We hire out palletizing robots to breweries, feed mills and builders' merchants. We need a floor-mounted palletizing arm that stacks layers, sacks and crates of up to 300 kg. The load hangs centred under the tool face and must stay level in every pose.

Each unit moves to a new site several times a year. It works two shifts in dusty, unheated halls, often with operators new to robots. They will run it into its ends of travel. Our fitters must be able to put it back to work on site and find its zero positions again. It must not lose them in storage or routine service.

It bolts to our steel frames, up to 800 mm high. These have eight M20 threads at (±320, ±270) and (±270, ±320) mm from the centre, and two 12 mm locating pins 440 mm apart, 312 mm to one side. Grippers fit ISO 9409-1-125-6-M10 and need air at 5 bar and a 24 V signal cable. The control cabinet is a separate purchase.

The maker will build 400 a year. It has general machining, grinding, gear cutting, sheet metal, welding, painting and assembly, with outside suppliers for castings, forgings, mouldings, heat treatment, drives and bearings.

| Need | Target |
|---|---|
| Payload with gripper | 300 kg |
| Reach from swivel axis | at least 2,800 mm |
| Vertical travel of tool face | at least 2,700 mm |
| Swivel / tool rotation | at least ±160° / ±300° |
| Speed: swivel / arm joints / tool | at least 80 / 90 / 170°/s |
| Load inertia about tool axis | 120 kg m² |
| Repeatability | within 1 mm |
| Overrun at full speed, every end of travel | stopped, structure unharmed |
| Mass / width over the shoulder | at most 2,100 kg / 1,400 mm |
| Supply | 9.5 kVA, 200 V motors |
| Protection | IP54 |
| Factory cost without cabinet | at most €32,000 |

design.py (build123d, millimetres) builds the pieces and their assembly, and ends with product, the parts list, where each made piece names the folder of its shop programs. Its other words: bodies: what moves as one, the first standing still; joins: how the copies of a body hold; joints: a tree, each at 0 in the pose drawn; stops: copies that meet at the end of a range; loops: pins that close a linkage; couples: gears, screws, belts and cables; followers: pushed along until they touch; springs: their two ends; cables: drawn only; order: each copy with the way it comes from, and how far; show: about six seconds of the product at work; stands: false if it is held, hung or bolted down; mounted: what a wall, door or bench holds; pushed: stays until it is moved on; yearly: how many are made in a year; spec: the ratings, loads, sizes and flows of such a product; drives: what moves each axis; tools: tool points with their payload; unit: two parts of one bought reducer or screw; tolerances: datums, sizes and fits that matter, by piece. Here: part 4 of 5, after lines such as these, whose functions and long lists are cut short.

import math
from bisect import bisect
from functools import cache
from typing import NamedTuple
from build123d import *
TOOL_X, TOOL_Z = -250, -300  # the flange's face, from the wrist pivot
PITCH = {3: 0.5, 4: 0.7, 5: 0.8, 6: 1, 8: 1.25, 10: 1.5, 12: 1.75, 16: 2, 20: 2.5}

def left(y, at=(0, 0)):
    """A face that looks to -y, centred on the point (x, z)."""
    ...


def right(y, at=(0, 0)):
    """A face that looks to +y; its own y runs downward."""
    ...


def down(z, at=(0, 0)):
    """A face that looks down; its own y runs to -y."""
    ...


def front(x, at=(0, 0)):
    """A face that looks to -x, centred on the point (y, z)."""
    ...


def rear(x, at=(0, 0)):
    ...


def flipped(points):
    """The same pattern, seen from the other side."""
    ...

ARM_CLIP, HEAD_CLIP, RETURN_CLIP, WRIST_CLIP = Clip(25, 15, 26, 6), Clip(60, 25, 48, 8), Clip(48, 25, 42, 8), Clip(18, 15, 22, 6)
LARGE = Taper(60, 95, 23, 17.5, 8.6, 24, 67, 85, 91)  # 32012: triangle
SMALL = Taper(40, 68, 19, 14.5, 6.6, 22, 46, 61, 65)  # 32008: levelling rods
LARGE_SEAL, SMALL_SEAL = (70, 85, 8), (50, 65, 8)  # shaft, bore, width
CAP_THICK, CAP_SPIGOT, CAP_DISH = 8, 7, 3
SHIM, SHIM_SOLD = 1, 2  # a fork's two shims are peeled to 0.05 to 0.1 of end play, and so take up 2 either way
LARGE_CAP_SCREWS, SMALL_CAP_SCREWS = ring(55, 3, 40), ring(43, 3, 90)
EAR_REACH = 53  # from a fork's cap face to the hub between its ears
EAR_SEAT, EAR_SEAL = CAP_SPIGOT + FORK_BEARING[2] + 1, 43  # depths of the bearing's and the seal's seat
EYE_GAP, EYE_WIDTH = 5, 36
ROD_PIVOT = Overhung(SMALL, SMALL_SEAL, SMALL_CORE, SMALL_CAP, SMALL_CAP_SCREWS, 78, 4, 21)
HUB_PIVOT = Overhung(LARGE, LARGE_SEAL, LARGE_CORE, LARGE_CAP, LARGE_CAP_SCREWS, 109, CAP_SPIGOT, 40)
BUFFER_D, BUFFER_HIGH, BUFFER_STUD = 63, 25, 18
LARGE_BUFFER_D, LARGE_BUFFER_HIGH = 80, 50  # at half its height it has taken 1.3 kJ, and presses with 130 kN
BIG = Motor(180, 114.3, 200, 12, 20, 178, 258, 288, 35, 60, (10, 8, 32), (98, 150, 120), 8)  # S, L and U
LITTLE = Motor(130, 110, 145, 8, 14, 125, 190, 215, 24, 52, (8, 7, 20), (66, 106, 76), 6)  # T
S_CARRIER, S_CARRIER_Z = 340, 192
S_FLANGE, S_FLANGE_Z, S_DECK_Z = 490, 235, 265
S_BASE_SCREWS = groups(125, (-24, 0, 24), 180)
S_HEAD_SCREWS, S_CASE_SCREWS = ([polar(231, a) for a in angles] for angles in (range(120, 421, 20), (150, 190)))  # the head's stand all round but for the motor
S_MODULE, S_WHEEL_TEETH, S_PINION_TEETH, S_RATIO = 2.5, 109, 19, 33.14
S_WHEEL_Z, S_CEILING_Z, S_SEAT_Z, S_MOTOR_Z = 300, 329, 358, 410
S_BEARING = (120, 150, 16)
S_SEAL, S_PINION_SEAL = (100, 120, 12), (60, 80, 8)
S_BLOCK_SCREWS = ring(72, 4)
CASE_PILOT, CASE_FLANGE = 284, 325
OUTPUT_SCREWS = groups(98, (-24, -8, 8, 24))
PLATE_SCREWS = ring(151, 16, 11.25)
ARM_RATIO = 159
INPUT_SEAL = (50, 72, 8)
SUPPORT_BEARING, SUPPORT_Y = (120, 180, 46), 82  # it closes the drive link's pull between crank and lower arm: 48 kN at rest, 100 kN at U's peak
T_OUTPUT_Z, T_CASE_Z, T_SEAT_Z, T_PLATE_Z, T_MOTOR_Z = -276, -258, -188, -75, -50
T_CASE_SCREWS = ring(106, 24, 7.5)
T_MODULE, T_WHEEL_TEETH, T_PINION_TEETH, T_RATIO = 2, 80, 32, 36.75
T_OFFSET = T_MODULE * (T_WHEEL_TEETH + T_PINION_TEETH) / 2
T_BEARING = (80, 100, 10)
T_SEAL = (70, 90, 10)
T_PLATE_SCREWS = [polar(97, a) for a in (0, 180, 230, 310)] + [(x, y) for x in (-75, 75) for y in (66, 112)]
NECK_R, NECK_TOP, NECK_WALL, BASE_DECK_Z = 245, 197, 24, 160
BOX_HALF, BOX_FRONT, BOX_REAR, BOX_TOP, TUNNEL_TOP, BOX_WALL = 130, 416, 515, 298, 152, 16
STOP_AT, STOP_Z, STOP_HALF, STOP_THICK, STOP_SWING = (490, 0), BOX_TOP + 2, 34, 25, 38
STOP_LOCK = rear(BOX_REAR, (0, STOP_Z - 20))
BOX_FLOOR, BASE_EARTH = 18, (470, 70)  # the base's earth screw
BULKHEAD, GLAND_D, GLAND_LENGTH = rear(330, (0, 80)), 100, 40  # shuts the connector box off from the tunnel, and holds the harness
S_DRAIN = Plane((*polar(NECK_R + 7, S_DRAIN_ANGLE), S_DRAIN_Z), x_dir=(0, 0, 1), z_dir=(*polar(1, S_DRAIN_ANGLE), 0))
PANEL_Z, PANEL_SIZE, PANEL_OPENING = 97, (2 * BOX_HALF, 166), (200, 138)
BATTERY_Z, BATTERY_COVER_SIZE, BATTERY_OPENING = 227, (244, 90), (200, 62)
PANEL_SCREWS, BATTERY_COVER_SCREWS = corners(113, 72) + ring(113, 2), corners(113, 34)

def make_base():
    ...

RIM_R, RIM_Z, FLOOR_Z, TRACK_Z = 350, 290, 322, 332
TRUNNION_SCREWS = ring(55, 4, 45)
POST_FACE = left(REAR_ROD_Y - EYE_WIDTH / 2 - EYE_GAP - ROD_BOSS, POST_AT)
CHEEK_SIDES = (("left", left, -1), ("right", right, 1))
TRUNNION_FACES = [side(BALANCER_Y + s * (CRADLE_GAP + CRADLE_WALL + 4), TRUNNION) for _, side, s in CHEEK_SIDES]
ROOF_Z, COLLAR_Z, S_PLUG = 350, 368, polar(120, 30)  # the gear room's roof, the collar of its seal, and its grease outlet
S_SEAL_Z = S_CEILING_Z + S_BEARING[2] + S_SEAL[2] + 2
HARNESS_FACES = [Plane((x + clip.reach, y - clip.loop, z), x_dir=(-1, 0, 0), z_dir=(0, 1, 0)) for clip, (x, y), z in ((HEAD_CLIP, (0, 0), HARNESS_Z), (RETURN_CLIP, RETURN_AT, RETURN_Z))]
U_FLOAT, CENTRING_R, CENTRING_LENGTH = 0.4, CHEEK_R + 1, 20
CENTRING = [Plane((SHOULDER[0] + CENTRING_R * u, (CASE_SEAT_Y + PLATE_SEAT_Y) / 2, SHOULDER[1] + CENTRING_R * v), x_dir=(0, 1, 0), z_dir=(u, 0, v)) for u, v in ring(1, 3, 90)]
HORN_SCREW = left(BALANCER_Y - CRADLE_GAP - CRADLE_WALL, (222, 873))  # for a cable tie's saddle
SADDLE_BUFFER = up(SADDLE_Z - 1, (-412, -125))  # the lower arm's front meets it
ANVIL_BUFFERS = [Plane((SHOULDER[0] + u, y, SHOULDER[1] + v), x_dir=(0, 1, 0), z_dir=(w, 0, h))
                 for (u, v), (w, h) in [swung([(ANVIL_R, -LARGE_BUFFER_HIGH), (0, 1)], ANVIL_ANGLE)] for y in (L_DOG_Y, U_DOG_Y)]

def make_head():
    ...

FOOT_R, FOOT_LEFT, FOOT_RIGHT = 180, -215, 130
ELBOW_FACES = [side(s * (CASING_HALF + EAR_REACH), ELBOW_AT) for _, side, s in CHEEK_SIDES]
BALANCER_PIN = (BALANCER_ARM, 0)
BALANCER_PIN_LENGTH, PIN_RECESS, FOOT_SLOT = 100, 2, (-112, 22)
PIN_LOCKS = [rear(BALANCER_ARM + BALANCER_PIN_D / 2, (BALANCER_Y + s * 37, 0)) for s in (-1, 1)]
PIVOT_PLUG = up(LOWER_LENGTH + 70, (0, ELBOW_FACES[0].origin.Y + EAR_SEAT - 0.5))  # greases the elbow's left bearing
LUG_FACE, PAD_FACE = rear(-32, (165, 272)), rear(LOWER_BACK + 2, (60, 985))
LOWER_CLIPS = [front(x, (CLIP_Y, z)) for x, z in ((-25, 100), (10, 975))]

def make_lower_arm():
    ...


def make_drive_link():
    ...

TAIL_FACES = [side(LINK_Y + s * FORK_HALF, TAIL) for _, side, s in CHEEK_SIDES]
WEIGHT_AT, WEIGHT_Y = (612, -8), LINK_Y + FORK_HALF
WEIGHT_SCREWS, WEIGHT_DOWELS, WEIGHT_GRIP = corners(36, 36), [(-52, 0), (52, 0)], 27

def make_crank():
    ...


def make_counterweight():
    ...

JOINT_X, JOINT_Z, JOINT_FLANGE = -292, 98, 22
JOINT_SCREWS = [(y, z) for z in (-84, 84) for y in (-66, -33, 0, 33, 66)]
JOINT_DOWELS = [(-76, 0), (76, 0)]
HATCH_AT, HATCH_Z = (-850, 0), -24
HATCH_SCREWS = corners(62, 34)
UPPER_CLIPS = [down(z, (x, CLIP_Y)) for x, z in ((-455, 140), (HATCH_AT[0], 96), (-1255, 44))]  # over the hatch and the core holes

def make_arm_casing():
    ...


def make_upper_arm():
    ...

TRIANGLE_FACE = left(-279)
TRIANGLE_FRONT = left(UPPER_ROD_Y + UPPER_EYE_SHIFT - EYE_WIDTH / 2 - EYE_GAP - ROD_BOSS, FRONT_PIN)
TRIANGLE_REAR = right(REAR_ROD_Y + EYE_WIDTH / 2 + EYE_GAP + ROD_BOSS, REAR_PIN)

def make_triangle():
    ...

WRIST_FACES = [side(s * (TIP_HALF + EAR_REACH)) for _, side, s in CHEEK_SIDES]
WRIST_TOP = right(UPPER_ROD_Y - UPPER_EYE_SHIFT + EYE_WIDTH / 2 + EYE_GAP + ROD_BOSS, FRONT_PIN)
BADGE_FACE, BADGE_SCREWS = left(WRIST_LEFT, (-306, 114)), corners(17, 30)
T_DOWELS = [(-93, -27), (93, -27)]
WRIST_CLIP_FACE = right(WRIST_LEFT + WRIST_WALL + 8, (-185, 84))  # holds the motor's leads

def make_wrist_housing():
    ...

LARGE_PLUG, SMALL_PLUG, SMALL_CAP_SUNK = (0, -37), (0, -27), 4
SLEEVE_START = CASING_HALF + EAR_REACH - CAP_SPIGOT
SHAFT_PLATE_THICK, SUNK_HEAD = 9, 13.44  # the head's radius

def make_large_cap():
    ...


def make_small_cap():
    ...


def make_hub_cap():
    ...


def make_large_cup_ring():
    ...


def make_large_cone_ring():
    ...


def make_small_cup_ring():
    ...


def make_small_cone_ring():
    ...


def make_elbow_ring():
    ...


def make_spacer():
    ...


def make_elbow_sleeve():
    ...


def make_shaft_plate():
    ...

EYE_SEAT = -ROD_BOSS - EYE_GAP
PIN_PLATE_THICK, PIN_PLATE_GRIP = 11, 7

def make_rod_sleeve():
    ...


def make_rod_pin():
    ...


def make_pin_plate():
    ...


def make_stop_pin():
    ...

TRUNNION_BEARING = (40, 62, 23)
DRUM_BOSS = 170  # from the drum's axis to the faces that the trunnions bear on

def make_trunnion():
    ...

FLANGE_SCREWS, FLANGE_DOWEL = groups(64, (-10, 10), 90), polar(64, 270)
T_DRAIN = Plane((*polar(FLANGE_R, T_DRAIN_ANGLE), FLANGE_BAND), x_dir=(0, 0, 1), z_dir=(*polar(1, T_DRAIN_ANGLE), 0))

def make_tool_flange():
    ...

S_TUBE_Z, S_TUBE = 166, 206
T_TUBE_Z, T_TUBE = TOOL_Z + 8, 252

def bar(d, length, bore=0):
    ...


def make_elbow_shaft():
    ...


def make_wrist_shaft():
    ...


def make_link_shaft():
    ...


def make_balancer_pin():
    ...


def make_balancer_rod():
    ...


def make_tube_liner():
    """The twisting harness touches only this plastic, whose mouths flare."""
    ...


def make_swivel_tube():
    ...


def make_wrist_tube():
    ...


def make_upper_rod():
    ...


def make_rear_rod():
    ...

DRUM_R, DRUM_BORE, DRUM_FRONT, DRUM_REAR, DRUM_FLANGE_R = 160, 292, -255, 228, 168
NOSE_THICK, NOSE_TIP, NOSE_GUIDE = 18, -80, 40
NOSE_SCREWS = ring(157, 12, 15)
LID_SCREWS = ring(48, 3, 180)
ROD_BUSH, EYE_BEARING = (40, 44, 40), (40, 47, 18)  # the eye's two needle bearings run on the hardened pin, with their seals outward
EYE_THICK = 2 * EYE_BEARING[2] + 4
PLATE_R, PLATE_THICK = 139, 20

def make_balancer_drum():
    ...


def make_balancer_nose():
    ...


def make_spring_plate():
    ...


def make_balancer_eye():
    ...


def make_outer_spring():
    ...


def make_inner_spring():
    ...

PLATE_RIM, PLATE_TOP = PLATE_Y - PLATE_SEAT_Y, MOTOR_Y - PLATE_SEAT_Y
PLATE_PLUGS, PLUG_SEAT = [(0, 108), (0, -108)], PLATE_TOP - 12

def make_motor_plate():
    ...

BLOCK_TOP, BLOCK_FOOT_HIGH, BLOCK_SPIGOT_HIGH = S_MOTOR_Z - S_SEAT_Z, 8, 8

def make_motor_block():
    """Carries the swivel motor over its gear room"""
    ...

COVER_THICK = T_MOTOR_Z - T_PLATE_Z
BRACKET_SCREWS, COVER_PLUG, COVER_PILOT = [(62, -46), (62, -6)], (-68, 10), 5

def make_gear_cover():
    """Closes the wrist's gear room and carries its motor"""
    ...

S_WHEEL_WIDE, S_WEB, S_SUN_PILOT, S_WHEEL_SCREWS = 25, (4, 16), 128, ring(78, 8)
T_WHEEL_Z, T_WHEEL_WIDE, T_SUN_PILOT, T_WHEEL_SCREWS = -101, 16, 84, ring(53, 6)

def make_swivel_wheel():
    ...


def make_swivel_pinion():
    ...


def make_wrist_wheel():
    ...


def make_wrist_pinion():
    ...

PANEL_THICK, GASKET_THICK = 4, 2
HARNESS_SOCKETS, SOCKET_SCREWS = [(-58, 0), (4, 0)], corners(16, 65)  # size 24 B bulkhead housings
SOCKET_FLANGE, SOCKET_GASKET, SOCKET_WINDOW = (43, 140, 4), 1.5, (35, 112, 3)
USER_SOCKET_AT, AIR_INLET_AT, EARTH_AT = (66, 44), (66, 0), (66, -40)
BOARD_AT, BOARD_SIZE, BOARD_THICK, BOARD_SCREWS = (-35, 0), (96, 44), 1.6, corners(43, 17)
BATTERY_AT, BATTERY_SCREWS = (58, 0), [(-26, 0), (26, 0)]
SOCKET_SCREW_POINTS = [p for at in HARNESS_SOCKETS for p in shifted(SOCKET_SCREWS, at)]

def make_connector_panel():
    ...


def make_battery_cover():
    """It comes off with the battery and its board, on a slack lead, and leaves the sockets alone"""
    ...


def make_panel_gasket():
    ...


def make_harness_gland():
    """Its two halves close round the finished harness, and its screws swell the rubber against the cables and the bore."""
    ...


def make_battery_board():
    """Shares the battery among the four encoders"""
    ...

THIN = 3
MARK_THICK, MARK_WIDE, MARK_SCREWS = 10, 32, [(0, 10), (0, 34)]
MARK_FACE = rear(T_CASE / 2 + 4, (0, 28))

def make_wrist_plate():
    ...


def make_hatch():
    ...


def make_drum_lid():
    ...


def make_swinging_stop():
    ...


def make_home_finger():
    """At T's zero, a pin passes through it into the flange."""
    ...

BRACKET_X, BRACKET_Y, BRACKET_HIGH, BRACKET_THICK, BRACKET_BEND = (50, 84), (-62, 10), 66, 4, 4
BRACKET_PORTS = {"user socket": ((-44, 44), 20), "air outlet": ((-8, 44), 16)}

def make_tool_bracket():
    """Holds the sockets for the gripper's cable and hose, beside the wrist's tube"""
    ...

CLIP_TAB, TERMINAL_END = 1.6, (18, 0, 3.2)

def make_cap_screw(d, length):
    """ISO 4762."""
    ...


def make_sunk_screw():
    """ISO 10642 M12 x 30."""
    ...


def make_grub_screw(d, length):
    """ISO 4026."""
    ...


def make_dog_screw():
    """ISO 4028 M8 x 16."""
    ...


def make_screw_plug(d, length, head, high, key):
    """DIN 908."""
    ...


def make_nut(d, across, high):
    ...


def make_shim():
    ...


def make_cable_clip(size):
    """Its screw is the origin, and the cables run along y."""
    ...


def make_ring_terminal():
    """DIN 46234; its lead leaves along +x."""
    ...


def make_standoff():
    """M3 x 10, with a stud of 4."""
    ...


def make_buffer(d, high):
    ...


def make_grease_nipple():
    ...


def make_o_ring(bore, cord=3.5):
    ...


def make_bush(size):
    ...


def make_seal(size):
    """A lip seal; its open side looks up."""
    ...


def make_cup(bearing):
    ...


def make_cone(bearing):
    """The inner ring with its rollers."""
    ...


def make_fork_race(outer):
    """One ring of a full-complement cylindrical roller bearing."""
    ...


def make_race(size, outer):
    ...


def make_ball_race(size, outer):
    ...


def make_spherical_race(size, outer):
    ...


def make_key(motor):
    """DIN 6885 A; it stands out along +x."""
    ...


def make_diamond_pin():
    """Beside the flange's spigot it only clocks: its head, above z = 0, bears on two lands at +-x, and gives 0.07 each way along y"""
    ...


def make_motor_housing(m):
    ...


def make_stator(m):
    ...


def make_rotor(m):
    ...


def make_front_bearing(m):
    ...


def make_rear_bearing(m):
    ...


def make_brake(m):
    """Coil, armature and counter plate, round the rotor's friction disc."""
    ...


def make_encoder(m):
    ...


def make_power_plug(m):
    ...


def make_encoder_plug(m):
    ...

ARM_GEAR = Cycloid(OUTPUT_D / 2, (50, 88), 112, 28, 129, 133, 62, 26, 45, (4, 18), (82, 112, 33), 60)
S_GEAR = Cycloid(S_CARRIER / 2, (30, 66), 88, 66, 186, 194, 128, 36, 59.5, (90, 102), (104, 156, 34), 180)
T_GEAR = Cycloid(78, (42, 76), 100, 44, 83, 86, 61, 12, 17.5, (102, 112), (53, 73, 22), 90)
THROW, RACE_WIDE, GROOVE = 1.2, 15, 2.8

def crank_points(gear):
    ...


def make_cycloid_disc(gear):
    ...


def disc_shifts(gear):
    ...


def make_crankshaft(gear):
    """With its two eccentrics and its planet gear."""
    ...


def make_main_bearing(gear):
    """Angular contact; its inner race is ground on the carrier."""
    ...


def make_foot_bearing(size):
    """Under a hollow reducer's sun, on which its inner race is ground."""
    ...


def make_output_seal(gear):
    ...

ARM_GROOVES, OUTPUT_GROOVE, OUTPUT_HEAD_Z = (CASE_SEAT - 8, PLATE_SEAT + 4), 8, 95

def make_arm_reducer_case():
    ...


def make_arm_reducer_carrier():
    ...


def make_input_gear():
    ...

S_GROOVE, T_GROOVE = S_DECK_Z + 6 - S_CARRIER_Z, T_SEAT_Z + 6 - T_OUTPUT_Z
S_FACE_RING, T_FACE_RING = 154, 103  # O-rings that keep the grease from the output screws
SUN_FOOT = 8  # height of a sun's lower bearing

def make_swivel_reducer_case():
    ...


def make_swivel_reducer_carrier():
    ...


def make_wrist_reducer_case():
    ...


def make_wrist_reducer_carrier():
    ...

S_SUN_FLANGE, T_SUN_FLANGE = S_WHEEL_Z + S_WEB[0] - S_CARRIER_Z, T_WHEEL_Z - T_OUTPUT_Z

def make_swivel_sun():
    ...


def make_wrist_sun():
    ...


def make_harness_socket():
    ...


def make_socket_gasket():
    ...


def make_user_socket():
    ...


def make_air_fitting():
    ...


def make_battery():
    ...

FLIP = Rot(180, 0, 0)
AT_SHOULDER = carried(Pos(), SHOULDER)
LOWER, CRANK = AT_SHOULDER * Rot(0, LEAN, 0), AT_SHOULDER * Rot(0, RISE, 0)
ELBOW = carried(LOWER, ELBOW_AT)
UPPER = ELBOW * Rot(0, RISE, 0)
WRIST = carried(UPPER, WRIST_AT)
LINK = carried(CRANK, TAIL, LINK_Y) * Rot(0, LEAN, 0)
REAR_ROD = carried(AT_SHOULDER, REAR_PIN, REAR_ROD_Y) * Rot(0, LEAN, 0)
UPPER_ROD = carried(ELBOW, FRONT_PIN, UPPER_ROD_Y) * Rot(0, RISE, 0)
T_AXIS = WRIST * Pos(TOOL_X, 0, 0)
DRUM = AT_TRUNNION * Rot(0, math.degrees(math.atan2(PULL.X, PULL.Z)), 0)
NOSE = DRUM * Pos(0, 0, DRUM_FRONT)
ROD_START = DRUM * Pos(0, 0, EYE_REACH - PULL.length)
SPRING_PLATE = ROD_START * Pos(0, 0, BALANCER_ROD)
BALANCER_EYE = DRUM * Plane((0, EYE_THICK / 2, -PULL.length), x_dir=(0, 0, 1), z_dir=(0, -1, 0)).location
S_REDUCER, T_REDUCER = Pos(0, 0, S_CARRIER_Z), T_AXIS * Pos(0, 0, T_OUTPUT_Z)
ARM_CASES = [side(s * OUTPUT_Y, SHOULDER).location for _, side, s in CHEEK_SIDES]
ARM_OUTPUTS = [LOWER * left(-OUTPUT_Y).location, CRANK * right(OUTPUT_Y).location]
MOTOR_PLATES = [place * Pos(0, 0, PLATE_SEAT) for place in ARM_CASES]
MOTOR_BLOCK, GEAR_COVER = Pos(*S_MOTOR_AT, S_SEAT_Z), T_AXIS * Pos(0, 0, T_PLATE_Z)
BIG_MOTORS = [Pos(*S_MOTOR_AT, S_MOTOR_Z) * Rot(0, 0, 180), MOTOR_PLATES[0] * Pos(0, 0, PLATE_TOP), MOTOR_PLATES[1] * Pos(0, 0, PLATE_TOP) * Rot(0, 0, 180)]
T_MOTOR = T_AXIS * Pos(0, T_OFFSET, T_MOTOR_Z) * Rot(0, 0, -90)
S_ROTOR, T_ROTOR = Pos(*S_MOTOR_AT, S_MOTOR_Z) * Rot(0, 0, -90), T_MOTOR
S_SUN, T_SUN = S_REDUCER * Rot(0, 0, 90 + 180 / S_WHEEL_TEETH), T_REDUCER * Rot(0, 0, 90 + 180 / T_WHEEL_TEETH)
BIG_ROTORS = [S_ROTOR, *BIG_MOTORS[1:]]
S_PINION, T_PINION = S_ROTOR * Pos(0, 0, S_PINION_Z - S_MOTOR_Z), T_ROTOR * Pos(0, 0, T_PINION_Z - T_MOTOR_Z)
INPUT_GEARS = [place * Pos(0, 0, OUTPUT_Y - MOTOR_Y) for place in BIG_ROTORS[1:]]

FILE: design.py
PANEL, BATTERY_COVER = (rear(BOX_REAR + GASKET_THICK, (0, z)).location for z in (PANEL_Z, BATTERY_Z))
BOARD = BATTERY_COVER * Pos(*BOARD_AT, -10) * FLIP
BATTERY = BATTERY_COVER * Pos(*BATTERY_AT) * FLIP
BRACKET = T_AXIS * Pos(0, 0, T_MOTOR_Z)
TOOL_PORTS = [BRACKET * front(BRACKET_X[1] - BRACKET_THICK, at).location for at, _ in BRACKET_PORTS.values()]
HATCH, BADGE, LID = UPPER * down(HATCH_Z, HATCH_AT).location, WRIST * BADGE_FACE.location, DRUM * Pos(0, 0, DRUM_REAR)
TOOL = T_AXIS * Pos(0, 0, TOOL_Z)
JOINT = UPPER * front(JOINT_X, (0, JOINT_Z)).location

# Pivots: the body with the bore, the body with the shaft, and the cap's face. Ears come in pairs, left and right.
EARS = [(outer, inner, frame * face.location) for outer, inner, frame, faces in (
    ("lower arm", "upper arm", LOWER, ELBOW_FACES), ("wrist", "upper arm", WRIST, WRIST_FACES), ("upper arm", "link", UPPER, TAIL_FACES), ("crank", "link", CRANK, TAIL_FACES)) for face in faces]
ROD_PIVOTS = [("head", "rear rod", POST_FACE.location), ("triangle", "rear rod", ELBOW * TRIANGLE_REAR.location),
              ("triangle", "upper rod", ELBOW * TRIANGLE_FRONT.location), ("wrist", "upper rod", WRIST * WRIST_TOP.location)]
EAR_FACES, ROD_FACES, HUB = [face for *_, face in EARS], [face for *_, face in ROD_PIVOTS], ELBOW * TRIANGLE_FACE.location
HUB_BEARINGS, SMALL_BEARINGS = ([face * place for face in faces for place in (Pos(0, 0, -pivot.inner_cup) * FLIP, Pos(0, 0, -pivot.outer_cup))] for faces, pivot in (([HUB], HUB_PIVOT), (ROD_FACES, ROD_PIVOT)))
FORK_BEARINGS = [face * Pos(0, 0, -CAP_SPIGOT) * FLIP for face in EAR_FACES]
LARGE_SEALS = [*[face * Pos(0, 0, -EAR_SEAL) for face in EAR_FACES], HUB * Pos(0, 0, -HUB_PIVOT.seal_floor), EAR_FACES[0] * Pos(0, 0, 5 + LARGE_SEAL[2]) * FLIP,
               GEAR_COVER * Pos(0, T_OFFSET, COVER_THICK - COVER_PILOT - 0.5) * FLIP]
LARGE_CAPS = EAR_FACES[1:]
SHAFT_PLATES = [face * Pos(0, 0, -CAP_SPIGOT) for face in (HUB, *LARGE_CAPS)]
PIN_PLATES = [face * Pos(0, 0, EYE_SEAT - EYE_WIDTH) * FLIP for face in ROD_FACES]
SMALL_PLUGS = [face * Pos(*at, CAP_THICK) for faces, at in (([*LARGE_CAPS, HUB], LARGE_PLUG), (ROD_FACES, SMALL_PLUG)) for face in faces] + [LOWER * PIVOT_PLUG.offset(-1).location, TOOL * T_DRAIN.location]
TRUNNION_BEARINGS = [DRUM * side(s * (DRUM_BOSS - 0.2 - TRUNNION_BEARING[2])).location for _, side, s in CHEEK_SIDES]
BUFFERS = [LOWER * face.location for face in (LUG_FACE, PAD_FACE)] + [SADDLE_BUFFER.location]
CLIPS = [LOWER * face.location for face in LOWER_CLIPS] + [UPPER * face.location * Rot(0, 0, 90) for face in UPPER_CLIPS]
LEAD_CLIP = WRIST * WRIST_CLIP_FACE.location * Rot(0, 0, -90)
PANEL_PORTS = [PANEL * Pos(*at, PANEL_THICK) for at in (USER_SOCKET_AT, AIR_INLET_AT)]
EARTH_STUD, EARTH_SEAT = PANEL * Pos(*EARTH_AT) * FLIP * Rot(0, 0, 180), Pos(*BASE_EARTH, BOX_FLOOR)
TERMINALS = [EARTH_SEAT * Rot(0, 0, 180), EARTH_SEAT * Pos(0, 0, 1) * Rot(0, 0, -90), EARTH_STUD]
SUPPORT = AT_SHOULDER * right(SUPPORT_Y).location


def spread(frames, points, z=0.0):
    """Places for a pattern of screws on each of the frames."""
    return [frame * Pos(*p, z) for frame in frames for p in points]


def main_bearings(frames, gear):
    return [frame * Pos(0, 0, z) for frame in frames for z in (gear.discs[0] - RACE_WIDE, gear.discs[1])]


def discs(frames, gear):
    return [frame * shift for frame in frames for shift in disc_shifts(gear)]


if __name__ == "__main__":
    assembly = Compound(children=[
        Pos() * make_base(),  # Base-1
        PANEL * Pos(0, 0, -GASKET_THICK) * make_panel_gasket(),  # Panel gasket-1
        BULKHEAD.location * make_harness_gland(),  # Harness gland-1
        PANEL * make_connector_panel(),  # Connector panel-1
        BATTERY_COVER * make_battery_cover(),  # Battery cover-1
        *[place * make_cap_screw(6, 16) for place in spread([PANEL], PANEL_SCREWS, PANEL_THICK) + spread([BATTERY_COVER], BATTERY_COVER_SCREWS, PANEL_THICK)],  # Panel screw
        *[place * make_socket_gasket() for place in spread([PANEL], HARNESS_SOCKETS, PANEL_THICK)],  # Socket gasket
        *[place * make_harness_socket() for place in spread([PANEL], HARNESS_SOCKETS, PANEL_THICK + SOCKET_GASKET)],  # Harness socket
        *[place * make_cap_screw(4, 12) for place in spread([PANEL], SOCKET_SCREW_POINTS, PANEL_THICK + SOCKET_GASKET + 5)],  # Socket screw, thread lock
        *[place * make_user_socket() for place in (PANEL_PORTS[0], TOOL_PORTS[0])],  # User socket
        *[place * Pos(0, 0, -PANEL_THICK) * FLIP * make_nut(20, 24, 6) for place in (PANEL_PORTS[0], TOOL_PORTS[0])],  # Socket nut
        *[place * make_air_fitting() for place in (PANEL_PORTS[1], TOOL_PORTS[1])],  # Air fitting
        *[place * Pos(0, 0, -PANEL_THICK) * FLIP * make_nut(16, 20, 5) for place in (PANEL_PORTS[1], TOOL_PORTS[1])],  # Fitting nut
        *[place * make_cap_screw(6, 12) for place in (PANEL * Pos(*EARTH_AT, PANEL_THICK), EARTH_SEAT * Pos(0, 0, 2))],  # Earth screw
        *[place * make_ring_terminal() for place in TERMINALS],  # Earth terminal
        EARTH_STUD * Pos(0, 0, 1) * make_nut(6, 10, 5.2),  # Earth nut-1
        *[place * make_standoff() for place in spread([BOARD], BOARD_SCREWS, -10)],  # Standoff, thread lock
        BOARD * make_battery_board(),  # Battery board-1
        BATTERY * make_battery(),  # Battery pack-1
        *[place * make_cap_screw(3, 6) for place in spread([BOARD], BOARD_SCREWS, BOARD_THICK) + spread([BATTERY], BATTERY_SCREWS, 2)],  # Board screw, nylon patch
        Pos(*STOP_AT, STOP_Z) * make_swinging_stop(),  # Swinging stop-1
        Pos(*STOP_AT, STOP_Z) * make_stop_pin(),  # Stop pin-1
        Pos(0, 0, S_TUBE_Z) * make_swivel_tube(),  # Swivel tube-1
        Pos(0, 0, S_TUBE_Z) * make_tube_liner(),  # Tube liner-1
        S_DRAIN.location * make_screw_plug(18, 12, 23, 4, 8),  # Base plug-1
        *[place * make_cap_screw(20, 70) for place in spread([down(BASE_DECK_Z).location], S_BASE_SCREWS)],  # Base screw

        S_REDUCER * make_swivel_reducer_case(),  # Swivel reducer case-1
        S_REDUCER * make_swivel_reducer_carrier(),  # Swivel reducer carrier-1
        *[place * make_cycloid_disc(S_GEAR) for place in discs([S_REDUCER], S_GEAR)],  # Swivel cycloid disc
        *[place * make_crankshaft(S_GEAR) for place in spread([S_REDUCER], crank_points(S_GEAR))],  # Swivel crankshaft
        *[place * make_main_bearing(S_GEAR) for place in main_bearings([S_REDUCER], S_GEAR)],  # Swivel main bearing
        S_REDUCER * Pos(0, 0, 8) * make_output_seal(S_GEAR),  # Swivel output seal-1
        S_SUN * make_swivel_sun(),  # Swivel sun-1
        S_REDUCER * Pos(0, 0, SUN_FOOT) * make_foot_bearing(S_BEARING),  # Swivel foot bearing-1
        Pos(0, 0, S_CEILING_Z) * make_ball_race(S_BEARING, True),  # Swivel sun bearing outer ring-1
        Pos(0, 0, S_CEILING_Z) * make_ball_race(S_BEARING, False),  # Swivel sun bearing inner ring-1
        S_REDUCER * Pos(0, 0, S_GROOVE) * make_o_ring(414),  # Swivel O-ring-1
        S_REDUCER * Pos(0, 0, GROOVE / 2) * make_o_ring(S_FACE_RING),  # Swivel face O-ring-1
        S_SUN * Pos(0, 0, S_WHEEL_Z - S_CARRIER_Z) * make_swivel_wheel(),  # Swivel wheel-1
        *[place * make_cap_screw(8, 20) for place in spread([S_SUN], S_WHEEL_SCREWS, S_WHEEL_Z + S_WEB[1] - S_CARRIER_Z)],  # Swivel wheel screw, thread lock
        Pos() * make_head(),  # Head-1
        Pos(0, 0, S_SEAL_Z) * FLIP * make_seal(S_SEAL),  # Swivel tube seal-1
        *[place * make_cap_screw(12, 80) for place in spread([Pos()], S_HEAD_SCREWS, FLOOR_Z)],  # Head screw
        HARNESS_FACES[0].location * make_cable_clip(HEAD_CLIP),  # Harness clip-1
        HARNESS_FACES[1].location * make_cable_clip(RETURN_CLIP),  # Return clip-1
        *[face.offset(CLIP_TAB).location * make_cap_screw(8, 16) for face in HARNESS_FACES],  # Harness clip screw, thread lock
        MOTOR_BLOCK * make_motor_block(),  # Motor block-1
        MOTOR_BLOCK * Pos(0, 0, BLOCK_TOP - 6) * FLIP * make_seal(S_PINION_SEAL),  # Swivel pinion seal-1
        *[place * make_cap_screw(10, 55) for place in spread([MOTOR_BLOCK], S_BLOCK_SCREWS, BLOCK_TOP - 12)],  # Block screw
        S_PINION * make_swivel_pinion(),  # Swivel pinion-1
        S_PINION * Pos(0, 0, 10) * FLIP * make_cap_screw(8, 60),  # Swivel pinion screw, thread lock-1

        *[place * make_motor_housing(BIG) for place in BIG_MOTORS],  # Motor housing
        *[place * make_stator(BIG) for place in BIG_MOTORS],  # Motor stator
        *[place * make_rotor(BIG) for place in BIG_ROTORS],  # Motor rotor
        *[place * make_front_bearing(BIG) for place in BIG_MOTORS],  # Motor front bearing
        *[place * make_rear_bearing(BIG) for place in BIG_MOTORS],  # Motor rear bearing
        *[place * make_brake(BIG) for place in BIG_MOTORS],  # Motor brake
        *[place * make_encoder(BIG) for place in BIG_MOTORS],  # Motor encoder
        *[place * make_power_plug(BIG) for place in BIG_MOTORS],  # Motor power plug
        *[place * make_encoder_plug(BIG) for place in BIG_MOTORS],  # Motor encoder plug
        *[place * make_key(BIG) for place in BIG_ROTORS],  # Motor key
        *[place * make_cap_screw(12, 35) for place in spread(BIG_MOTORS, BIG.screws, BIG.flange)],  # Motor screw

        *[place * make_arm_reducer_case() for place in ARM_CASES],  # Arm reducer case
        *[place * make_arm_reducer_carrier() for place in ARM_OUTPUTS],  # Arm reducer carrier
        *[place * make_cycloid_disc(ARM_GEAR) for place in discs(ARM_OUTPUTS, ARM_GEAR)],  # Arm cycloid disc
        *[place * make_crankshaft(ARM_GEAR) for place in spread(ARM_OUTPUTS, crank_points(ARM_GEAR))],  # Arm crankshaft
        *[place * make_main_bearing(ARM_GEAR) for place in main_bearings(ARM_CASES, ARM_GEAR)],  # Arm main bearing
        *[place * Pos(0, 0, 28) * make_output_seal(ARM_GEAR) for place in ARM_CASES],  # Arm output seal
        *[place * make_input_gear() for place in INPUT_GEARS],  # Input gear
        *[place * Pos(0, 0, 12) * FLIP * make_cap_screw(8, 90) for place in INPUT_GEARS],  # Input gear screw, thread lock
        *[place * Pos(0, 0, z) * make_o_ring(278) for place in ARM_CASES for z in ARM_GROOVES],  # Case O-ring
        *[place * Pos(0, 0, OUTPUT_GROOVE) * make_o_ring(230) for place in ARM_OUTPUTS],  # Output O-ring
        *[place * make_cap_screw(16, 120) for place in spread(ARM_OUTPUTS, OUTPUT_SCREWS, OUTPUT_HEAD_Z)],  # Output screw
        *[place * make_motor_plate() for place in MOTOR_PLATES],  # Motor plate
        *[place * Pos(0, 0, PLATE_TOP - 6) * FLIP * make_seal(INPUT_SEAL) for place in MOTOR_PLATES],  # Input seal
        *[place * make_screw_plug(10, 8, 14, 3, 5) for place in [*spread(MOTOR_PLATES, PLATE_PLUGS, PLUG_SEAT), Pos(*S_PLUG, ROOF_Z), GEAR_COVER * Pos(*COVER_PLUG, COVER_THICK)]],  # Grease plug
        *[place * make_cap_screw(12, 70) for place in spread(MOTOR_PLATES, PLATE_SCREWS, PLATE_RIM)],  # Plate screw
        *[face.offset(CASE_FLANGE / 2 + CENTRING_LENGTH - CENTRING_R).location * make_grub_screw(10, CENTRING_LENGTH) for face in CENTRING],  # Centring screw, thread lock

        LOWER * make_lower_arm(),  # Lower arm-1
        *[place * make_buffer(BUFFER_D, BUFFER_HIGH) for place in BUFFERS],  # Buffer
        *[face.location * make_buffer(LARGE_BUFFER_D, LARGE_BUFFER_HIGH) for face in ANVIL_BUFFERS],  # Large buffer
        *[place * make_cable_clip(ARM_CLIP) for place in CLIPS],  # Cable clip
        *[place * Pos(0, 0, CLIP_TAB) * make_cap_screw(6, 12) for place in (*CLIPS, LEAD_CLIP)],  # Clip screw, thread lock
        SUPPORT * make_spherical_race(SUPPORT_BEARING, True),  # Support bearing outer ring-1
        SUPPORT * make_spherical_race(SUPPORT_BEARING, False),  # Support bearing inner ring-1
        CRANK * make_crank(),  # Crank-1
        CRANK * make_counterweight(),  # Counterweight-1
        *[place * make_cap_screw(16, 55) for place in spread([CRANK * left(WEIGHT_Y - WEIGHT_GRIP, WEIGHT_AT).location], WEIGHT_SCREWS)],  # Counterweight screw
        *[place * bar(12, 40) for place in spread([CRANK * left(WEIGHT_Y, WEIGHT_AT).location], WEIGHT_DOWELS, -20)],  # Counterweight dowel
        LINK * make_drive_link(),  # Drive link-1
        *[place * FLIP * make_link_shaft() for place in SHAFT_PLATES[5::2]],  # Link shaft

        DRUM * make_balancer_drum(),  # Balancer drum-1
        NOSE * make_balancer_nose(),  # Balancer nose-1
        *[place * make_cap_screw(8, 30) for place in spread([NOSE * down(-NOSE_THICK).location], NOSE_SCREWS)],  # Nose screw
        *[place * make_bush(ROD_BUSH) for place in (NOSE * Pos(0, 0, NOSE_TIP + 1), NOSE * Pos(0, 0, NOSE_GUIDE - ROD_BUSH[2] - 1))],  # Rod bush
        *[BALANCER_EYE * Pos(0, 0, z) * make_bush(EYE_BEARING) for z in (0, EYE_THICK - EYE_BEARING[2])],  # Eye bearing
        *[place * make_race(TRUNNION_BEARING, True) for place in TRUNNION_BEARINGS],  # Trunnion bearing outer ring
        *[place * make_race(TRUNNION_BEARING, False) for place in TRUNNION_BEARINGS],  # Trunnion bearing inner ring
        LID * make_drum_lid(),  # Drum lid-1
        NOSE * make_outer_spring(),  # Outer spring-1
        NOSE * make_inner_spring(),  # Inner spring-1
        ROD_START * make_balancer_rod(),  # Balancer rod-1
        SPRING_PLATE * make_spring_plate(),  # Spring plate-1
        SPRING_PLATE * Pos(0, 0, PLATE_THICK) * make_cap_screw(20, 55),  # Spring plate screw, thread lock-1

        BALANCER_EYE * make_balancer_eye(),  # Balancer eye-1
        ROD_START * Pos(0, 0, -30) * bar(20, 60),  # Eye stud, thread lock-1
        LOWER * right(FOOT_LEFT + PIN_RECESS, BALANCER_PIN).location * make_balancer_pin(),  # Balancer pin-1
        LOWER * right(FOOT_LEFT + PIN_RECESS + BALANCER_PIN_LENGTH, BALANCER_PIN).location * make_grease_nipple(),  # Grease nipple-1
        *[place * make_dog_screw() for place in (*[LOWER * face.offset(12).location for face in PIN_LOCKS], STOP_LOCK.offset(-0.5).location)],  # Pin set screw, thread lock
        *[face.location * make_trunnion() for face in TRUNNION_FACES],  # Trunnion
        *[place * make_cap_screw(8, 25) for place in spread([face.location for face in TRUNNION_FACES], TRUNNION_SCREWS, 10)],  # Trunnion screw

        UPPER * make_arm_casing(),  # Arm casing-1
        UPPER * make_upper_arm(),  # Upper arm-1
        *[place * make_cap_screw(12, 40) for place in spread([JOINT], JOINT_SCREWS, JOINT_FLANGE)],  # Joint screw
        *[place * bar(10, 30) for place in spread([JOINT], JOINT_DOWELS, -15)],  # Joint dowel
        HATCH * make_hatch(),  # Hatch-1
        SHAFT_PLATES[1] * FLIP * make_elbow_shaft(),  # Elbow shaft-1
        SHAFT_PLATES[3] * FLIP * make_wrist_shaft(),  # Wrist shaft-1
        EAR_FACES[0] * make_elbow_ring(),  # Elbow ring-1
        UPPER * left(-SLEEVE_START).location * make_elbow_sleeve(),  # Elbow sleeve-1
        *[place * make_shaft_plate() for place in SHAFT_PLATES],  # Shaft plate
        *[place * Pos(0, 0, SHAFT_PLATE_THICK - 0.1) * make_sunk_screw() for place in SHAFT_PLATES],  # Shaft screw, thread lock
        ELBOW * make_triangle(),  # Triangle-1
        *[place * make_fork_race(True) for place in FORK_BEARINGS],  # Fork bearing outer ring
        *[place * make_fork_race(False) for place in FORK_BEARINGS],  # Fork bearing inner ring
        *[place * make_cup(LARGE) for place in HUB_BEARINGS],  # Large bearing outer ring
        *[place * make_cone(LARGE) for place in HUB_BEARINGS],  # Large bearing inner ring
        HUB * Pos(0, 0, -HUB_PIVOT.inner_cup) * make_large_cup_ring(),  # Large cup ring-1
        HUB * Pos(0, 0, -HUB_PIVOT.inner_cup) * make_large_cone_ring(),  # Large cone ring-1
        *[face * Pos(0, 0, -EAR_REACH) * make_spacer() for face in EAR_FACES],  # Spacer
        *[place * make_seal(LARGE_SEAL) for place in LARGE_SEALS],  # Large seal
        *[place * Pos(0, 0, -CAP_SPIGOT) * make_shim() for place in EAR_FACES],  # Large shim
        *[place * make_large_cap() for place in LARGE_CAPS],  # Large cap
        HUB * make_hub_cap(),  # Hub cap-1

        REAR_ROD * make_rear_rod(),  # Rear rod-1
        UPPER_ROD * make_upper_rod(),  # Upper rod-1
        *[place * make_rod_pin() for place in ROD_FACES],  # Rod pin
        *[place * Pos(0, 0, EYE_SEAT) * make_rod_sleeve() for place in ROD_FACES],  # Rod sleeve
        *[place * make_pin_plate() for place in PIN_PLATES],  # Pin plate
        *[place * Pos(0, 0, PIN_PLATE_GRIP) * make_cap_screw(12, 30) for place in PIN_PLATES],  # Pin screw, thread lock
        *[place * make_cup(SMALL) for place in SMALL_BEARINGS],  # Small bearing outer ring
        *[place * make_cone(SMALL) for place in SMALL_BEARINGS],  # Small bearing inner ring
        *[place * Pos(0, 0, -ROD_PIVOT.inner_cup) * make_small_cup_ring() for place in ROD_FACES],  # Small cup ring
        *[place * Pos(0, 0, -ROD_PIVOT.inner_cup) * make_small_cone_ring() for place in ROD_FACES],  # Small cone ring
        *[place * Pos(0, 0, -ROD_PIVOT.seal_floor) * make_seal(SMALL_SEAL) for place in ROD_FACES],  # Small seal
        *[place * make_small_cap() for place in ROD_FACES],  # Small cap
        *[place * make_cap_screw(6, 20) for place in spread([*EAR_FACES, HUB], LARGE_CAP_SCREWS, CAP_THICK) + spread(ROD_FACES, SMALL_CAP_SCREWS, CAP_THICK - SMALL_CAP_SUNK)],  # Cap screw, thread lock
        *[place * make_grub_screw(6, 5) for place in SMALL_PLUGS],  # Cap plug, thread lock

        WRIST * make_wrist_housing(),  # Wrist housing-1
        BADGE * make_wrist_plate(),  # Wrist plate-1
        LEAD_CLIP * make_cable_clip(WRIST_CLIP),  # Lead clip-1
        T_REDUCER * make_wrist_reducer_case(),  # Wrist reducer case-1
        T_REDUCER * make_wrist_reducer_carrier(),  # Wrist reducer carrier-1
        *[place * make_cycloid_disc(T_GEAR) for place in discs([T_REDUCER], T_GEAR)],  # Wrist cycloid disc
        *[place * make_crankshaft(T_GEAR) for place in spread([T_REDUCER], crank_points(T_GEAR))],  # Wrist crankshaft
        *[place * make_main_bearing(T_GEAR) for place in main_bearings([T_REDUCER], T_GEAR)],  # Wrist main bearing
        T_REDUCER * Pos(0, 0, 19) * make_output_seal(T_GEAR),  # Wrist output seal-1
        T_SUN * make_wrist_sun(),  # Wrist sun-1
        T_REDUCER * Pos(0, 0, SUN_FOOT) * make_foot_bearing(T_BEARING),  # Wrist foot bearing-1
        GEAR_COVER * make_ball_race(T_BEARING, True),  # Wrist sun bearing outer ring-1
        GEAR_COVER * make_ball_race(T_BEARING, False),  # Wrist sun bearing inner ring-1
        T_REDUCER * Pos(0, 0, T_GROOVE) * make_o_ring(174),  # Wrist O-ring-1
        T_REDUCER * Pos(0, 0, GROOVE / 2) * make_o_ring(T_FACE_RING),  # Wrist face O-ring-1
        *[place * make_cap_screw(8, 90) for place in spread([T_AXIS * down(T_CASE_Z).location], T_CASE_SCREWS)],  # Wrist case screw
        T_REDUCER * left(MARK_WIDE / 2, (MARK_FACE.origin.X, MARK_FACE.origin.Z)).location * make_home_finger(),  # Home finger-1
        T_SUN * Pos(0, 0, T_SUN_FLANGE) * make_wrist_wheel(),  # Wrist wheel-1
        *[place * make_cap_screw(6, 25) for place in spread([T_SUN], T_WHEEL_SCREWS, T_SUN_FLANGE + T_WHEEL_WIDE)],  # Wrist wheel screw, thread lock
        GEAR_COVER * make_gear_cover(),  # Gear cover-1
        *[place * bar(6, 20) for place in spread([GEAR_COVER], T_DOWELS, -10)],  # Cover dowel
        *[place * make_cap_screw(6, 35) for place in spread([GEAR_COVER], T_PLATE_SCREWS, COVER_THICK)],  # Cover screw
        GEAR_COVER * Pos(0, 0, 22) * FLIP * make_seal(T_SEAL),  # Wrist tube seal-1
        T_MOTOR * make_motor_housing(LITTLE),  # Wrist motor housing-1
        T_MOTOR * make_stator(LITTLE),  # Wrist motor stator-1
        T_ROTOR * make_rotor(LITTLE),  # Wrist motor rotor-1
        T_MOTOR * make_front_bearing(LITTLE),  # Wrist motor front bearing-1
        T_MOTOR * make_rear_bearing(LITTLE),  # Wrist motor rear bearing-1
        T_MOTOR * make_brake(LITTLE),  # Wrist motor brake-1
        T_MOTOR * make_encoder(LITTLE),  # Wrist motor encoder-1
        T_MOTOR * make_power_plug(LITTLE),  # Wrist motor power plug-1
        T_MOTOR * make_encoder_plug(LITTLE),  # Wrist motor encoder plug-1
        T_ROTOR * make_key(LITTLE),  # Wrist motor key-1
        *[place * make_cap_screw(8, 30) for place in spread([T_MOTOR], LITTLE.screws, LITTLE.flange)],  # Wrist motor screw, thread lock
        T_PINION * make_wrist_pinion(),  # Wrist pinion-1
        T_PINION * FLIP * bar(30, 3, 6.6),  # Pinion washer-1
        T_PINION * FLIP * Pos(0, 0, 3) * make_cap_screw(6, 20),  # Wrist pinion screw, thread lock-1
        TOOL * make_tool_flange(),  # Tool flange-1
        T_REDUCER * Pos(*FLANGE_DOWEL) * make_diamond_pin(),  # Flange dowel-1
        T_AXIS * Pos(0, 0, T_TUBE_Z) * make_wrist_tube(),  # Wrist tube-1
        *[place * make_cap_screw(10, 30) for place in spread([TOOL * down(11).location], flipped(FLANGE_SCREWS))],  # Flange screw
        BRACKET * make_tool_bracket(),  # Tool bracket-1
        *[place * make_cap_screw(6, 12) for place in spread([BADGE], BADGE_SCREWS, THIN) + spread([BRACKET], BRACKET_SCREWS, BRACKET_THICK) + spread([HATCH], HATCH_SCREWS, THIN) + spread([LID], LID_SCREWS, THIN) + [HORN_SCREW.location]],  # Sheet screw, thread lock
        *[place * make_cap_screw(6, 16) for place in spread([T_REDUCER * MARK_FACE.location], MARK_SCREWS, MARK_THICK)],  # Finger screw
    ])


# ---------------------------------------------------------------- product
def copies(piece, first=1, last=None):
    return [f"{piece}-{k}" for k in range(first, (last or first) + 1)]


def made(piece, material, finish):
    return {piece: {"folder": piece.lower().replace(" ", "_"), "material": material, "finish": finish}}


def tapped(points, d, z0, z1, pitch=None, male=False):
    return [{"male": male, "d": d, "pitch": pitch or PITCH[d], "from": [*p, z0], "to": [*p, z1]} for p in points]


def sold(name, material, finish, grams, threads=None):
    return {"bought": name, "material": material, "finish": finish, "grams": grams, **({"threads": threads} if threads else {})}


BLUE, YELLOW, BLACK, GROUND, DARK = "#0a6fc0 paint", "#c9a51a paint", "#15161a paint", "ground steel", "blackened steel"
IRON, ALLOY, C45, CASE_STEEL, SHEET_STEEL, SHAFTING = "ductile iron", "aluminium A356", "steel C45", "case-hardening steel 16MnCr5", "mild steel S235", "hardened shaft steel"
TEMPERS = {ALLOY: "T6"}  # A356-T6, with a yield of 190 MPa or more; its heat treatment counts as part of the casting
RACE_STEEL = "bearing steel 100Cr6"
MOTOR_PARTS = {"housing": ("aluminium", BLACK, 0.22), "stator": ("electrical steel and copper", "copper", 0.35), "rotor": ("steel and magnets", GROUND, 0.24), "front bearing": (RACE_STEEL, GROUND, 0.012),
               "rear bearing": (RACE_STEEL, GROUND, 0.008), "brake": ("steel", "zinc steel", 0.15), "encoder": ("aluminium", "green plastic", 0.01), "power plug": ("aluminium", BLACK, 0.008),
               "encoder plug": ("aluminium", BLACK, 0.002)}  # material, finish, share of the mass


def motor_pieces(prefix, name, motor, grams):
    return {f"{prefix} {part}": sold(name, material, finish, round(share * grams), tapped([(0, 0)], motor.end_screw, -motor.reach, 24 - motor.reach) if part == "rotor" else None)
            for part, (material, finish, share) in MOTOR_PARTS.items()}


def reducer_pieces(prefix, name, grams, carrier_finish, case_threads=None, carrier_threads=None):
    """grams: of the case, the carrier, a disc, a crankshaft, a main bearing and the seal."""
    parts = {"reducer case": (BLUE, case_threads), "reducer carrier": (carrier_finish, carrier_threads), "cycloid disc": (GROUND, None), "crankshaft": (GROUND, None), "main bearing": (GROUND, None)}
    return {**{f"{prefix} {part}": sold(name, "hardened steel", finish, mass, threads) for (part, (finish, threads)), mass in zip(parts.items(), grams)},
            f"{prefix} output seal": sold(name, "rubber NBR", "black rubber", grams[-1])}


def bearing_pieces(prefix, name, outer, inner):
    return {f"{prefix} outer ring": sold(name, RACE_STEEL, GROUND, outer), f"{prefix} inner ring": sold(name, RACE_STEEL, GROUND, inner)}


def seal_piece(size, grams):
    return sold("rotary shaft seal {} x {} x {}, type A, nbr".format(*size), "rubber NBR", "black rubber", grams)


def screw(size, finish=DARK):
    return {"bought": f"ISO4762 {size}", "finish": finish}


S_RATED, S_PEAK = 3920, 9800
S_UNIT = f"hollow cycloidal reducer, size 400C, {S_RATIO}:1, {S_RATED} N m rated and {S_PEAK} N m starting, with main bearings for 24,500 N m"
ARM_UNIT = f"cycloidal reducer, size 500N, {ARM_RATIO}:1, with main bearings for 11,000 N m"
T_UNIT = f"hollow cycloidal reducer, size 100C, {T_RATIO}:1, with main bearings for 2,450 N m"
SOCKET_UNIT = "heavy-duty connector size 24 B, bulkhead housing with gasket and keyed modular insert, 500 V, 70 A"
MARK_THREADS = [{"male": False, "d": 6, "pitch": 1, "from": (MARK_FACE.location * Pos(*p)).position, "to": (MARK_FACE.location * Pos(*p, -9)).position} for p in MARK_SCREWS]
MADE = [
    *[(piece, IRON, BLUE) for piece in ("Base", "Head", "Lower arm", "Crank", "Drive link", "Arm casing", "Upper arm", "Motor plate", "Balancer drum", "Balancer nose")],
    ("Counterweight", "cast iron", BLUE), *[(piece, ALLOY, BLUE) for piece in ("Triangle", "Wrist housing", "Upper rod", "Rear rod")],
    *[(piece, C45, BLUE) for piece in ("Large cap", "Small cap", "Hub cap", "Elbow ring", "Pin plate", "Trunnion")],
    *[(piece, C45, DARK) for piece in ("Shaft plate", "Spring plate", "Balancer eye")],
    *[(piece, C45, GROUND) for piece in ("Spacer", "Elbow sleeve", "Rod sleeve", "Large cup ring", "Large cone ring", "Small cup ring", "Small cone ring")],
    ("Tool flange", C45, YELLOW), ("Rod pin", "alloy steel 42CrMo4", GROUND),
    *[(piece, SHAFTING, GROUND) for piece in ("Elbow shaft", "Wrist shaft", "Link shaft", "Balancer pin", "Balancer rod")],
    ("Swivel tube", C45, DARK), ("Wrist tube", C45, DARK),
    *[(piece, CASE_STEEL, GROUND) for piece in ("Swivel wheel", "Swivel pinion", "Wrist wheel", "Wrist pinion")],
    ("Motor block", "aluminium 6061-T6", BLUE), ("Gear cover", "aluminium 6061-T6", BLUE),
    *[(piece, SHEET_STEEL, BLUE) for piece in ("Connector panel", "Wrist plate", "Hatch", "Drum lid", "Home finger")],
    ("Swinging stop", "structural steel S355", YELLOW), ("Tool bracket", SHEET_STEEL, "zinc steel"), ("Panel gasket", "rubber NBR", "black rubber"), ("Battery board", "FR4", "green"),
    ("Outer spring", "spring steel", DARK), ("Inner spring", "spring steel", DARK), ("Tube liner", "acetal (POM)", "white plastic"),
    ("Battery cover", SHEET_STEEL, BLUE), ("Stop pin", "alloy steel 42CrMo4", YELLOW),
]
PIECES = {
    **{piece: entry for row in MADE for piece, entry in made(*row).items()},
    **motor_pieces("Motor", "AC servo motor 5.5 kW, 35 N m, 200 V, with brake 60 N m 24 V and absolute encoder", BIG, 33000),
    **motor_pieces("Wrist motor", "AC servo motor 1.3 kW, 8.3 N m, 200 V, with brake 12 N m 24 V and absolute encoder", LITTLE, 11500),
    **reducer_pieces("Swivel", S_UNIT, (27000, 34000, 7200, 1600, 2600, 220), GROUND, tapped(S_HEAD_SCREWS, 12, S_DECK_Z - S_CARRIER_Z, S_FLANGE_Z - S_CARRIER_Z), tapped(S_BASE_SCREWS, 20, 0, 46)),
    **reducer_pieces("Arm", ARM_UNIT, (9300, 19900, 4400, 1150, 1200, 100), BLUE),
    **reducer_pieces("Wrist", T_UNIT, (9000, 7400, 1000, 180, 420, 40), YELLOW, MARK_THREADS, tapped(FLANGE_SCREWS, 10, 0, 22)),
    "Swivel sun": sold(S_UNIT, "hardened steel", GROUND, 4100, tapped(S_WHEEL_SCREWS, 8, S_SUN_FLANGE, S_SUN_FLANGE - 8)),
    "Wrist sun": sold(T_UNIT, "hardened steel", GROUND, 2700, tapped(T_WHEEL_SCREWS, 6, T_SUN_FLANGE, T_SUN_FLANGE - 8)),
    "Swivel foot bearing": sold(S_UNIT, RACE_STEEL, GROUND, 510), "Wrist foot bearing": sold(T_UNIT, RACE_STEEL, GROUND, 160),
    "Input gear": sold(ARM_UNIT, "hardened steel", GROUND, 800),
    **bearing_pieces("Fork bearing", "full-complement cylindrical roller bearing NCF 3012, 60 x 95 x 26, 145 kN static", 250, 440),
    **bearing_pieces("Large bearing", "taper roller bearing 32012, 60 x 95 x 23", 195, 395),
    **bearing_pieces("Small bearing", "taper roller bearing 32008, 40 x 68 x 19", 89, 181),
    **bearing_pieces("Support bearing", "sealed spherical roller bearing 23024, 120 x 180 x 46, clearance C4, 500 kN static", 1400, 2900),
    **bearing_pieces("Trunnion bearing", "sealed needle roller bearing NA4908, 40 x 62 x 23", 160, 90),
    "Eye bearing": sold("drawn-cup needle roller bearing HK4018 RS, 40 x 47 x 18, sealed on one side", RACE_STEEL, GROUND, 45),
    **bearing_pieces("Swivel sun bearing", "thin section bearing 120 x 150 x 16, radial, 29 kN", 300, 210),
    **bearing_pieces("Wrist sun bearing", "thin section bearing 80 x 100 x 10, radial, 15 kN", 90, 62),
    "Large seal": seal_piece(LARGE_SEAL, 34), "Small seal": seal_piece(SMALL_SEAL, 25), "Input seal": seal_piece(INPUT_SEAL, 37),
    "Swivel tube seal": seal_piece(S_SEAL, 90), "Swivel pinion seal": seal_piece(S_PINION_SEAL, 40), "Wrist tube seal": seal_piece(T_SEAL, 55),
    "Swivel O-ring": {"bought": "ORING 414x3.5"}, "Case O-ring": {"bought": "ORING 278x3.5"}, "Output O-ring": {"bought": "ORING 230x3.5"}, "Wrist O-ring": {"bought": "ORING 174x3.5"},
    "Swivel face O-ring": {"bought": f"ORING {S_FACE_RING}x3.5"}, "Wrist face O-ring": {"bought": f"ORING {T_FACE_RING}x3.5"},
    "Large shim": sold(f"laminated shim ring {LARGE.behind_cup} x {LARGE.outside}, peeled from {SHIM_SOLD} thick to about {SHIM}", "steel", GROUND, 11),
    **{piece: sold(f"rubber-lined cable clip DIN 3016-1, {size.bore} x {size.band}, for M{size.screw}", "steel", "zinc steel", grams)
       for piece, size, grams in (("Cable clip", ARM_CLIP, 16), ("Harness clip", HEAD_CLIP, 70), ("Return clip", RETURN_CLIP, 58), ("Lead clip", WRIST_CLIP, 13))},
    "Harness gland": sold(f"split press seal {GLAND_D} x {GLAND_LENGTH} for ten cables, with strain relief", "rubber EPDM", "black rubber", 480),
    "Earth terminal": sold("ring terminal DIN 46234, M6, 10 mm2", "copper", "tin", 3),
    "Earth nut": {"bought": "ISO4032 M6", "finish": "brass"},
    "Socket nut": sold("locknut M20x1.5, 24 across flats", "brass", "nickel", 9, tapped([(0, 0)], 20, 0, 6, 1.5)),
    "Fitting nut": sold("locknut M16x1.5, 20 across flats", "brass", "nickel", 6, tapped([(0, 0)], 16, 0, 5, 1.5)),
    "Rod bush": sold("wrapped composite bush 40 x 44 x 40", "steel strip with bronze and PTFE lining", "bronze", 79),
    "Motor key": sold("motor shaft key 10 x 8 x 32, round ends", C45, GROUND, 19), "Wrist motor key": sold("motor shaft key 8 x 7 x 20, round ends", C45, GROUND, 8),
    "Pinion washer": sold("large washer 6.6 x 30 x 3", "steel", "zinc steel", 16),
    **{piece: sold(f"polyurethane buffer {d} x {high}, 92 Shore A, stud M12 x {BUFFER_STUD}", "TPU", "black rubber", grams, tapped([(0, 0)], 12, 0, -BUFFER_STUD, male=True))
       for piece, d, high, grams in (("Buffer", BUFFER_D, BUFFER_HIGH, 150), ("Large buffer", LARGE_BUFFER_D, LARGE_BUFFER_HIGH, 400))},
    "Grease nipple": sold("grease nipple M8x1, DIN 71412 A, straight", "zinc steel", "zinc steel", 4.4, tapped([(0, 0)], 8, 0, -5.5, 1, True)),
    "Base plug": sold("screw plug DIN908 M18x1.5, steel, hexagon socket 8", "steel", BLUE, 30, tapped([(0, 0)], 18, 0, -12, 1.5, True)),
    "Grease plug": sold("screw plug DIN908 M10x1, steel, hexagon socket 5", "steel", BLUE, 7, tapped([(0, 0)], 10, 0, -8, 1, True)),
    "Centring screw, thread lock": sold(f"set screw with flat point DIN 913, M10x1 x {CENTRING_LENGTH}", "alloy steel", DARK, 9, tapped([(0, 0)], 10, 0, -CENTRING_LENGTH, 1, True)),
    "Standoff, thread lock": sold("hexagon standoff M3 x 10, male-female", "brass", "brass", 2, tapped([(0, 0)], 3, 0, -4, male=True) + tapped([(0, 0)], 3, 10, 3)),
    "Harness socket": sold(SOCKET_UNIT, "aluminium", "grey paint", 320), "Socket gasket": sold(SOCKET_UNIT, "rubber NBR", "black rubber", 4),
    "User socket": sold("circular connector M23, 24 pins, keyed, panel thread M20x1.5, 60 V, 2 A", "brass", "nickel", 60, tapped([(0, 0)], 20, 0, -12, 1.5, True)),
    "Air fitting": sold("push-in bulkhead fitting M16x1.5, 10 mm tube, 10 bar", "brass", "nickel", 40, tapped([(0, 0)], 16, 0, -12, 1.5, True)),
    "Battery pack": sold("lithium thionyl chloride battery pack 3.6 V, 4 Ah, primary, with lead and plug", "ABS", "black plastic", 45),
    "Eye stud, thread lock": sold("threaded stud DIN 976 M20 x 60, 10.9", "alloy steel", DARK, 125, tapped([(0, 0)], 20, 0, 60, male=True)),
    "Joint dowel": {"bought": "ISO2338 10x30"}, "Cover dowel": {"bought": "ISO2338 6x20"}, "Shaft screw, thread lock": {"bought": "ISO10642 M12x30"}, "Cap plug, thread lock": {"bought": "ISO4026 M6x5", "finish": BLUE},
    "Pin set screw, thread lock": sold("set screw with dog point ISO 4028, M8 x 16", "alloy steel", DARK, 4, tapped([(0, 0)], 8, 0, -12, male=True)),
    "Flange dowel": sold("diamond locating pin with shoulder, hardened, head 10 e7 x 12, shank 8 p6 x 12", "alloy steel", DARK, 10), "Counterweight dowel": {"bought": "ISO2338 12x40"}, "Harness clip screw, thread lock": screw("M8x16"),
    # the screws of reducers, flange and pivots are of class 12.9
    "Panel screw": screw("M6x16", BLUE), "Socket screw, thread lock": screw("M4x12"), "Earth screw": screw("M6x12", "brass"), "Clip screw, thread lock": screw("M6x12"), "Board screw, nylon patch": screw("M3x6"), "Base screw": screw("M20x70"),
    "Swivel wheel screw, thread lock": screw("M8x20"), "Head screw": screw("M12x80", BLUE), "Block screw": screw("M10x55"), "Swivel pinion screw, thread lock": screw("M8x60"), "Motor screw": screw("M12x35", "zinc steel"),
    "Input gear screw, thread lock": screw("M8x90"), "Output screw": screw("M16x120"), "Plate screw": screw("M12x70", BLUE), "Counterweight screw": screw("M16x55", BLUE), "Nose screw": screw("M8x30", BLUE),
    "Spring plate screw, thread lock": screw("M20x55"), "Trunnion screw": screw("M8x25", BLUE), "Joint screw": screw("M12x40", BLUE), "Pin screw, thread lock": screw("M12x30", BLUE), "Cap screw, thread lock": screw("M6x20", BLUE),
    "Wrist case screw": screw("M8x90", BLUE), "Wrist wheel screw, thread lock": screw("M6x25"), "Cover screw": screw("M6x35", BLUE), "Wrist motor screw, thread lock": screw("M8x30", "zinc steel"),
    "Wrist pinion screw, thread lock": screw("M6x20"), "Flange screw": screw("M10x30"), "Sheet screw, thread lock": screw("M6x12", BLUE), "Finger screw": screw("M6x16", BLUE),
}

# The body that carries each copy of a piece, in the order of the copies; the rest stands with the base.
EAR_OUTER, EAR_INNER = [outer for outer, *_ in EARS], [inner for _, inner, _ in EARS]
ROD_OUTER, ROD_INNER = [outer for outer, *_ in ROD_PIVOTS], [inner for _, inner, _ in ROD_PIVOTS]
OUTPUTS, ROTORS = ["lower arm", "crank"], ["S rotor", "L rotor", "U rotor"]
CLIP_BODIES = ["lower arm"] * len(LOWER_CLIPS) + ["upper arm"] * len(UPPER_CLIPS)
STILL_PARTS = [part for part in MOTOR_PARTS if part != "rotor"]


def each(bodies, count):
    return [body for body in bodies for _ in range(count)]


def all_on(body, counts):
    return {piece: [body] * count for piece, count in counts.items()}


CARRIERS = {
    **all_on("head", {"Head": 1, "Swivel reducer case": 1, "Swivel main bearing": 2, "Swivel output seal": 1, "Swivel O-ring": 1, "Swivel tube seal": 1, "Head screw": 16, "Motor block": 1, "Block screw": 4,
                      "Swivel pinion seal": 1, "Harness clip": 1, "Return clip": 1, "Harness clip screw, thread lock": 2, "Trunnion bearing inner ring": 2,
                      **{f"Motor {part}": 3 for part in STILL_PARTS}, "Motor screw": 12, "Arm reducer case": 2, "Arm main bearing": 4, "Arm output seal": 2, "Case O-ring": 4, "Motor plate": 2,
                      "Input seal": 2, "Plate screw": 32, "Centring screw, thread lock": 3, "Large buffer": 2, "Trunnion": 2, "Trunnion screw": 8}),
    "Grease plug": ["head"] * 5 + ["wrist"], "Buffer": ["lower arm"] * 2 + ["head"], "Cable clip": CLIP_BODIES, "Clip screw, thread lock": CLIP_BODIES + ["wrist"],
    "Large shim": EAR_OUTER, "Socket nut": ["base", "wrist"], "Fitting nut": ["base", "wrist"], "Wrist face O-ring": ["flange"],
    "Swinging stop": ["stop"], "Swivel sun bearing outer ring": ["head"],
    **all_on("S sun", {"Swivel sun": 1, "Swivel sun bearing inner ring": 1, "Swivel wheel": 1, "Swivel wheel screw, thread lock": 8}),
    **all_on("S rotor", {"Swivel pinion": 1, "Swivel pinion screw, thread lock": 1}),
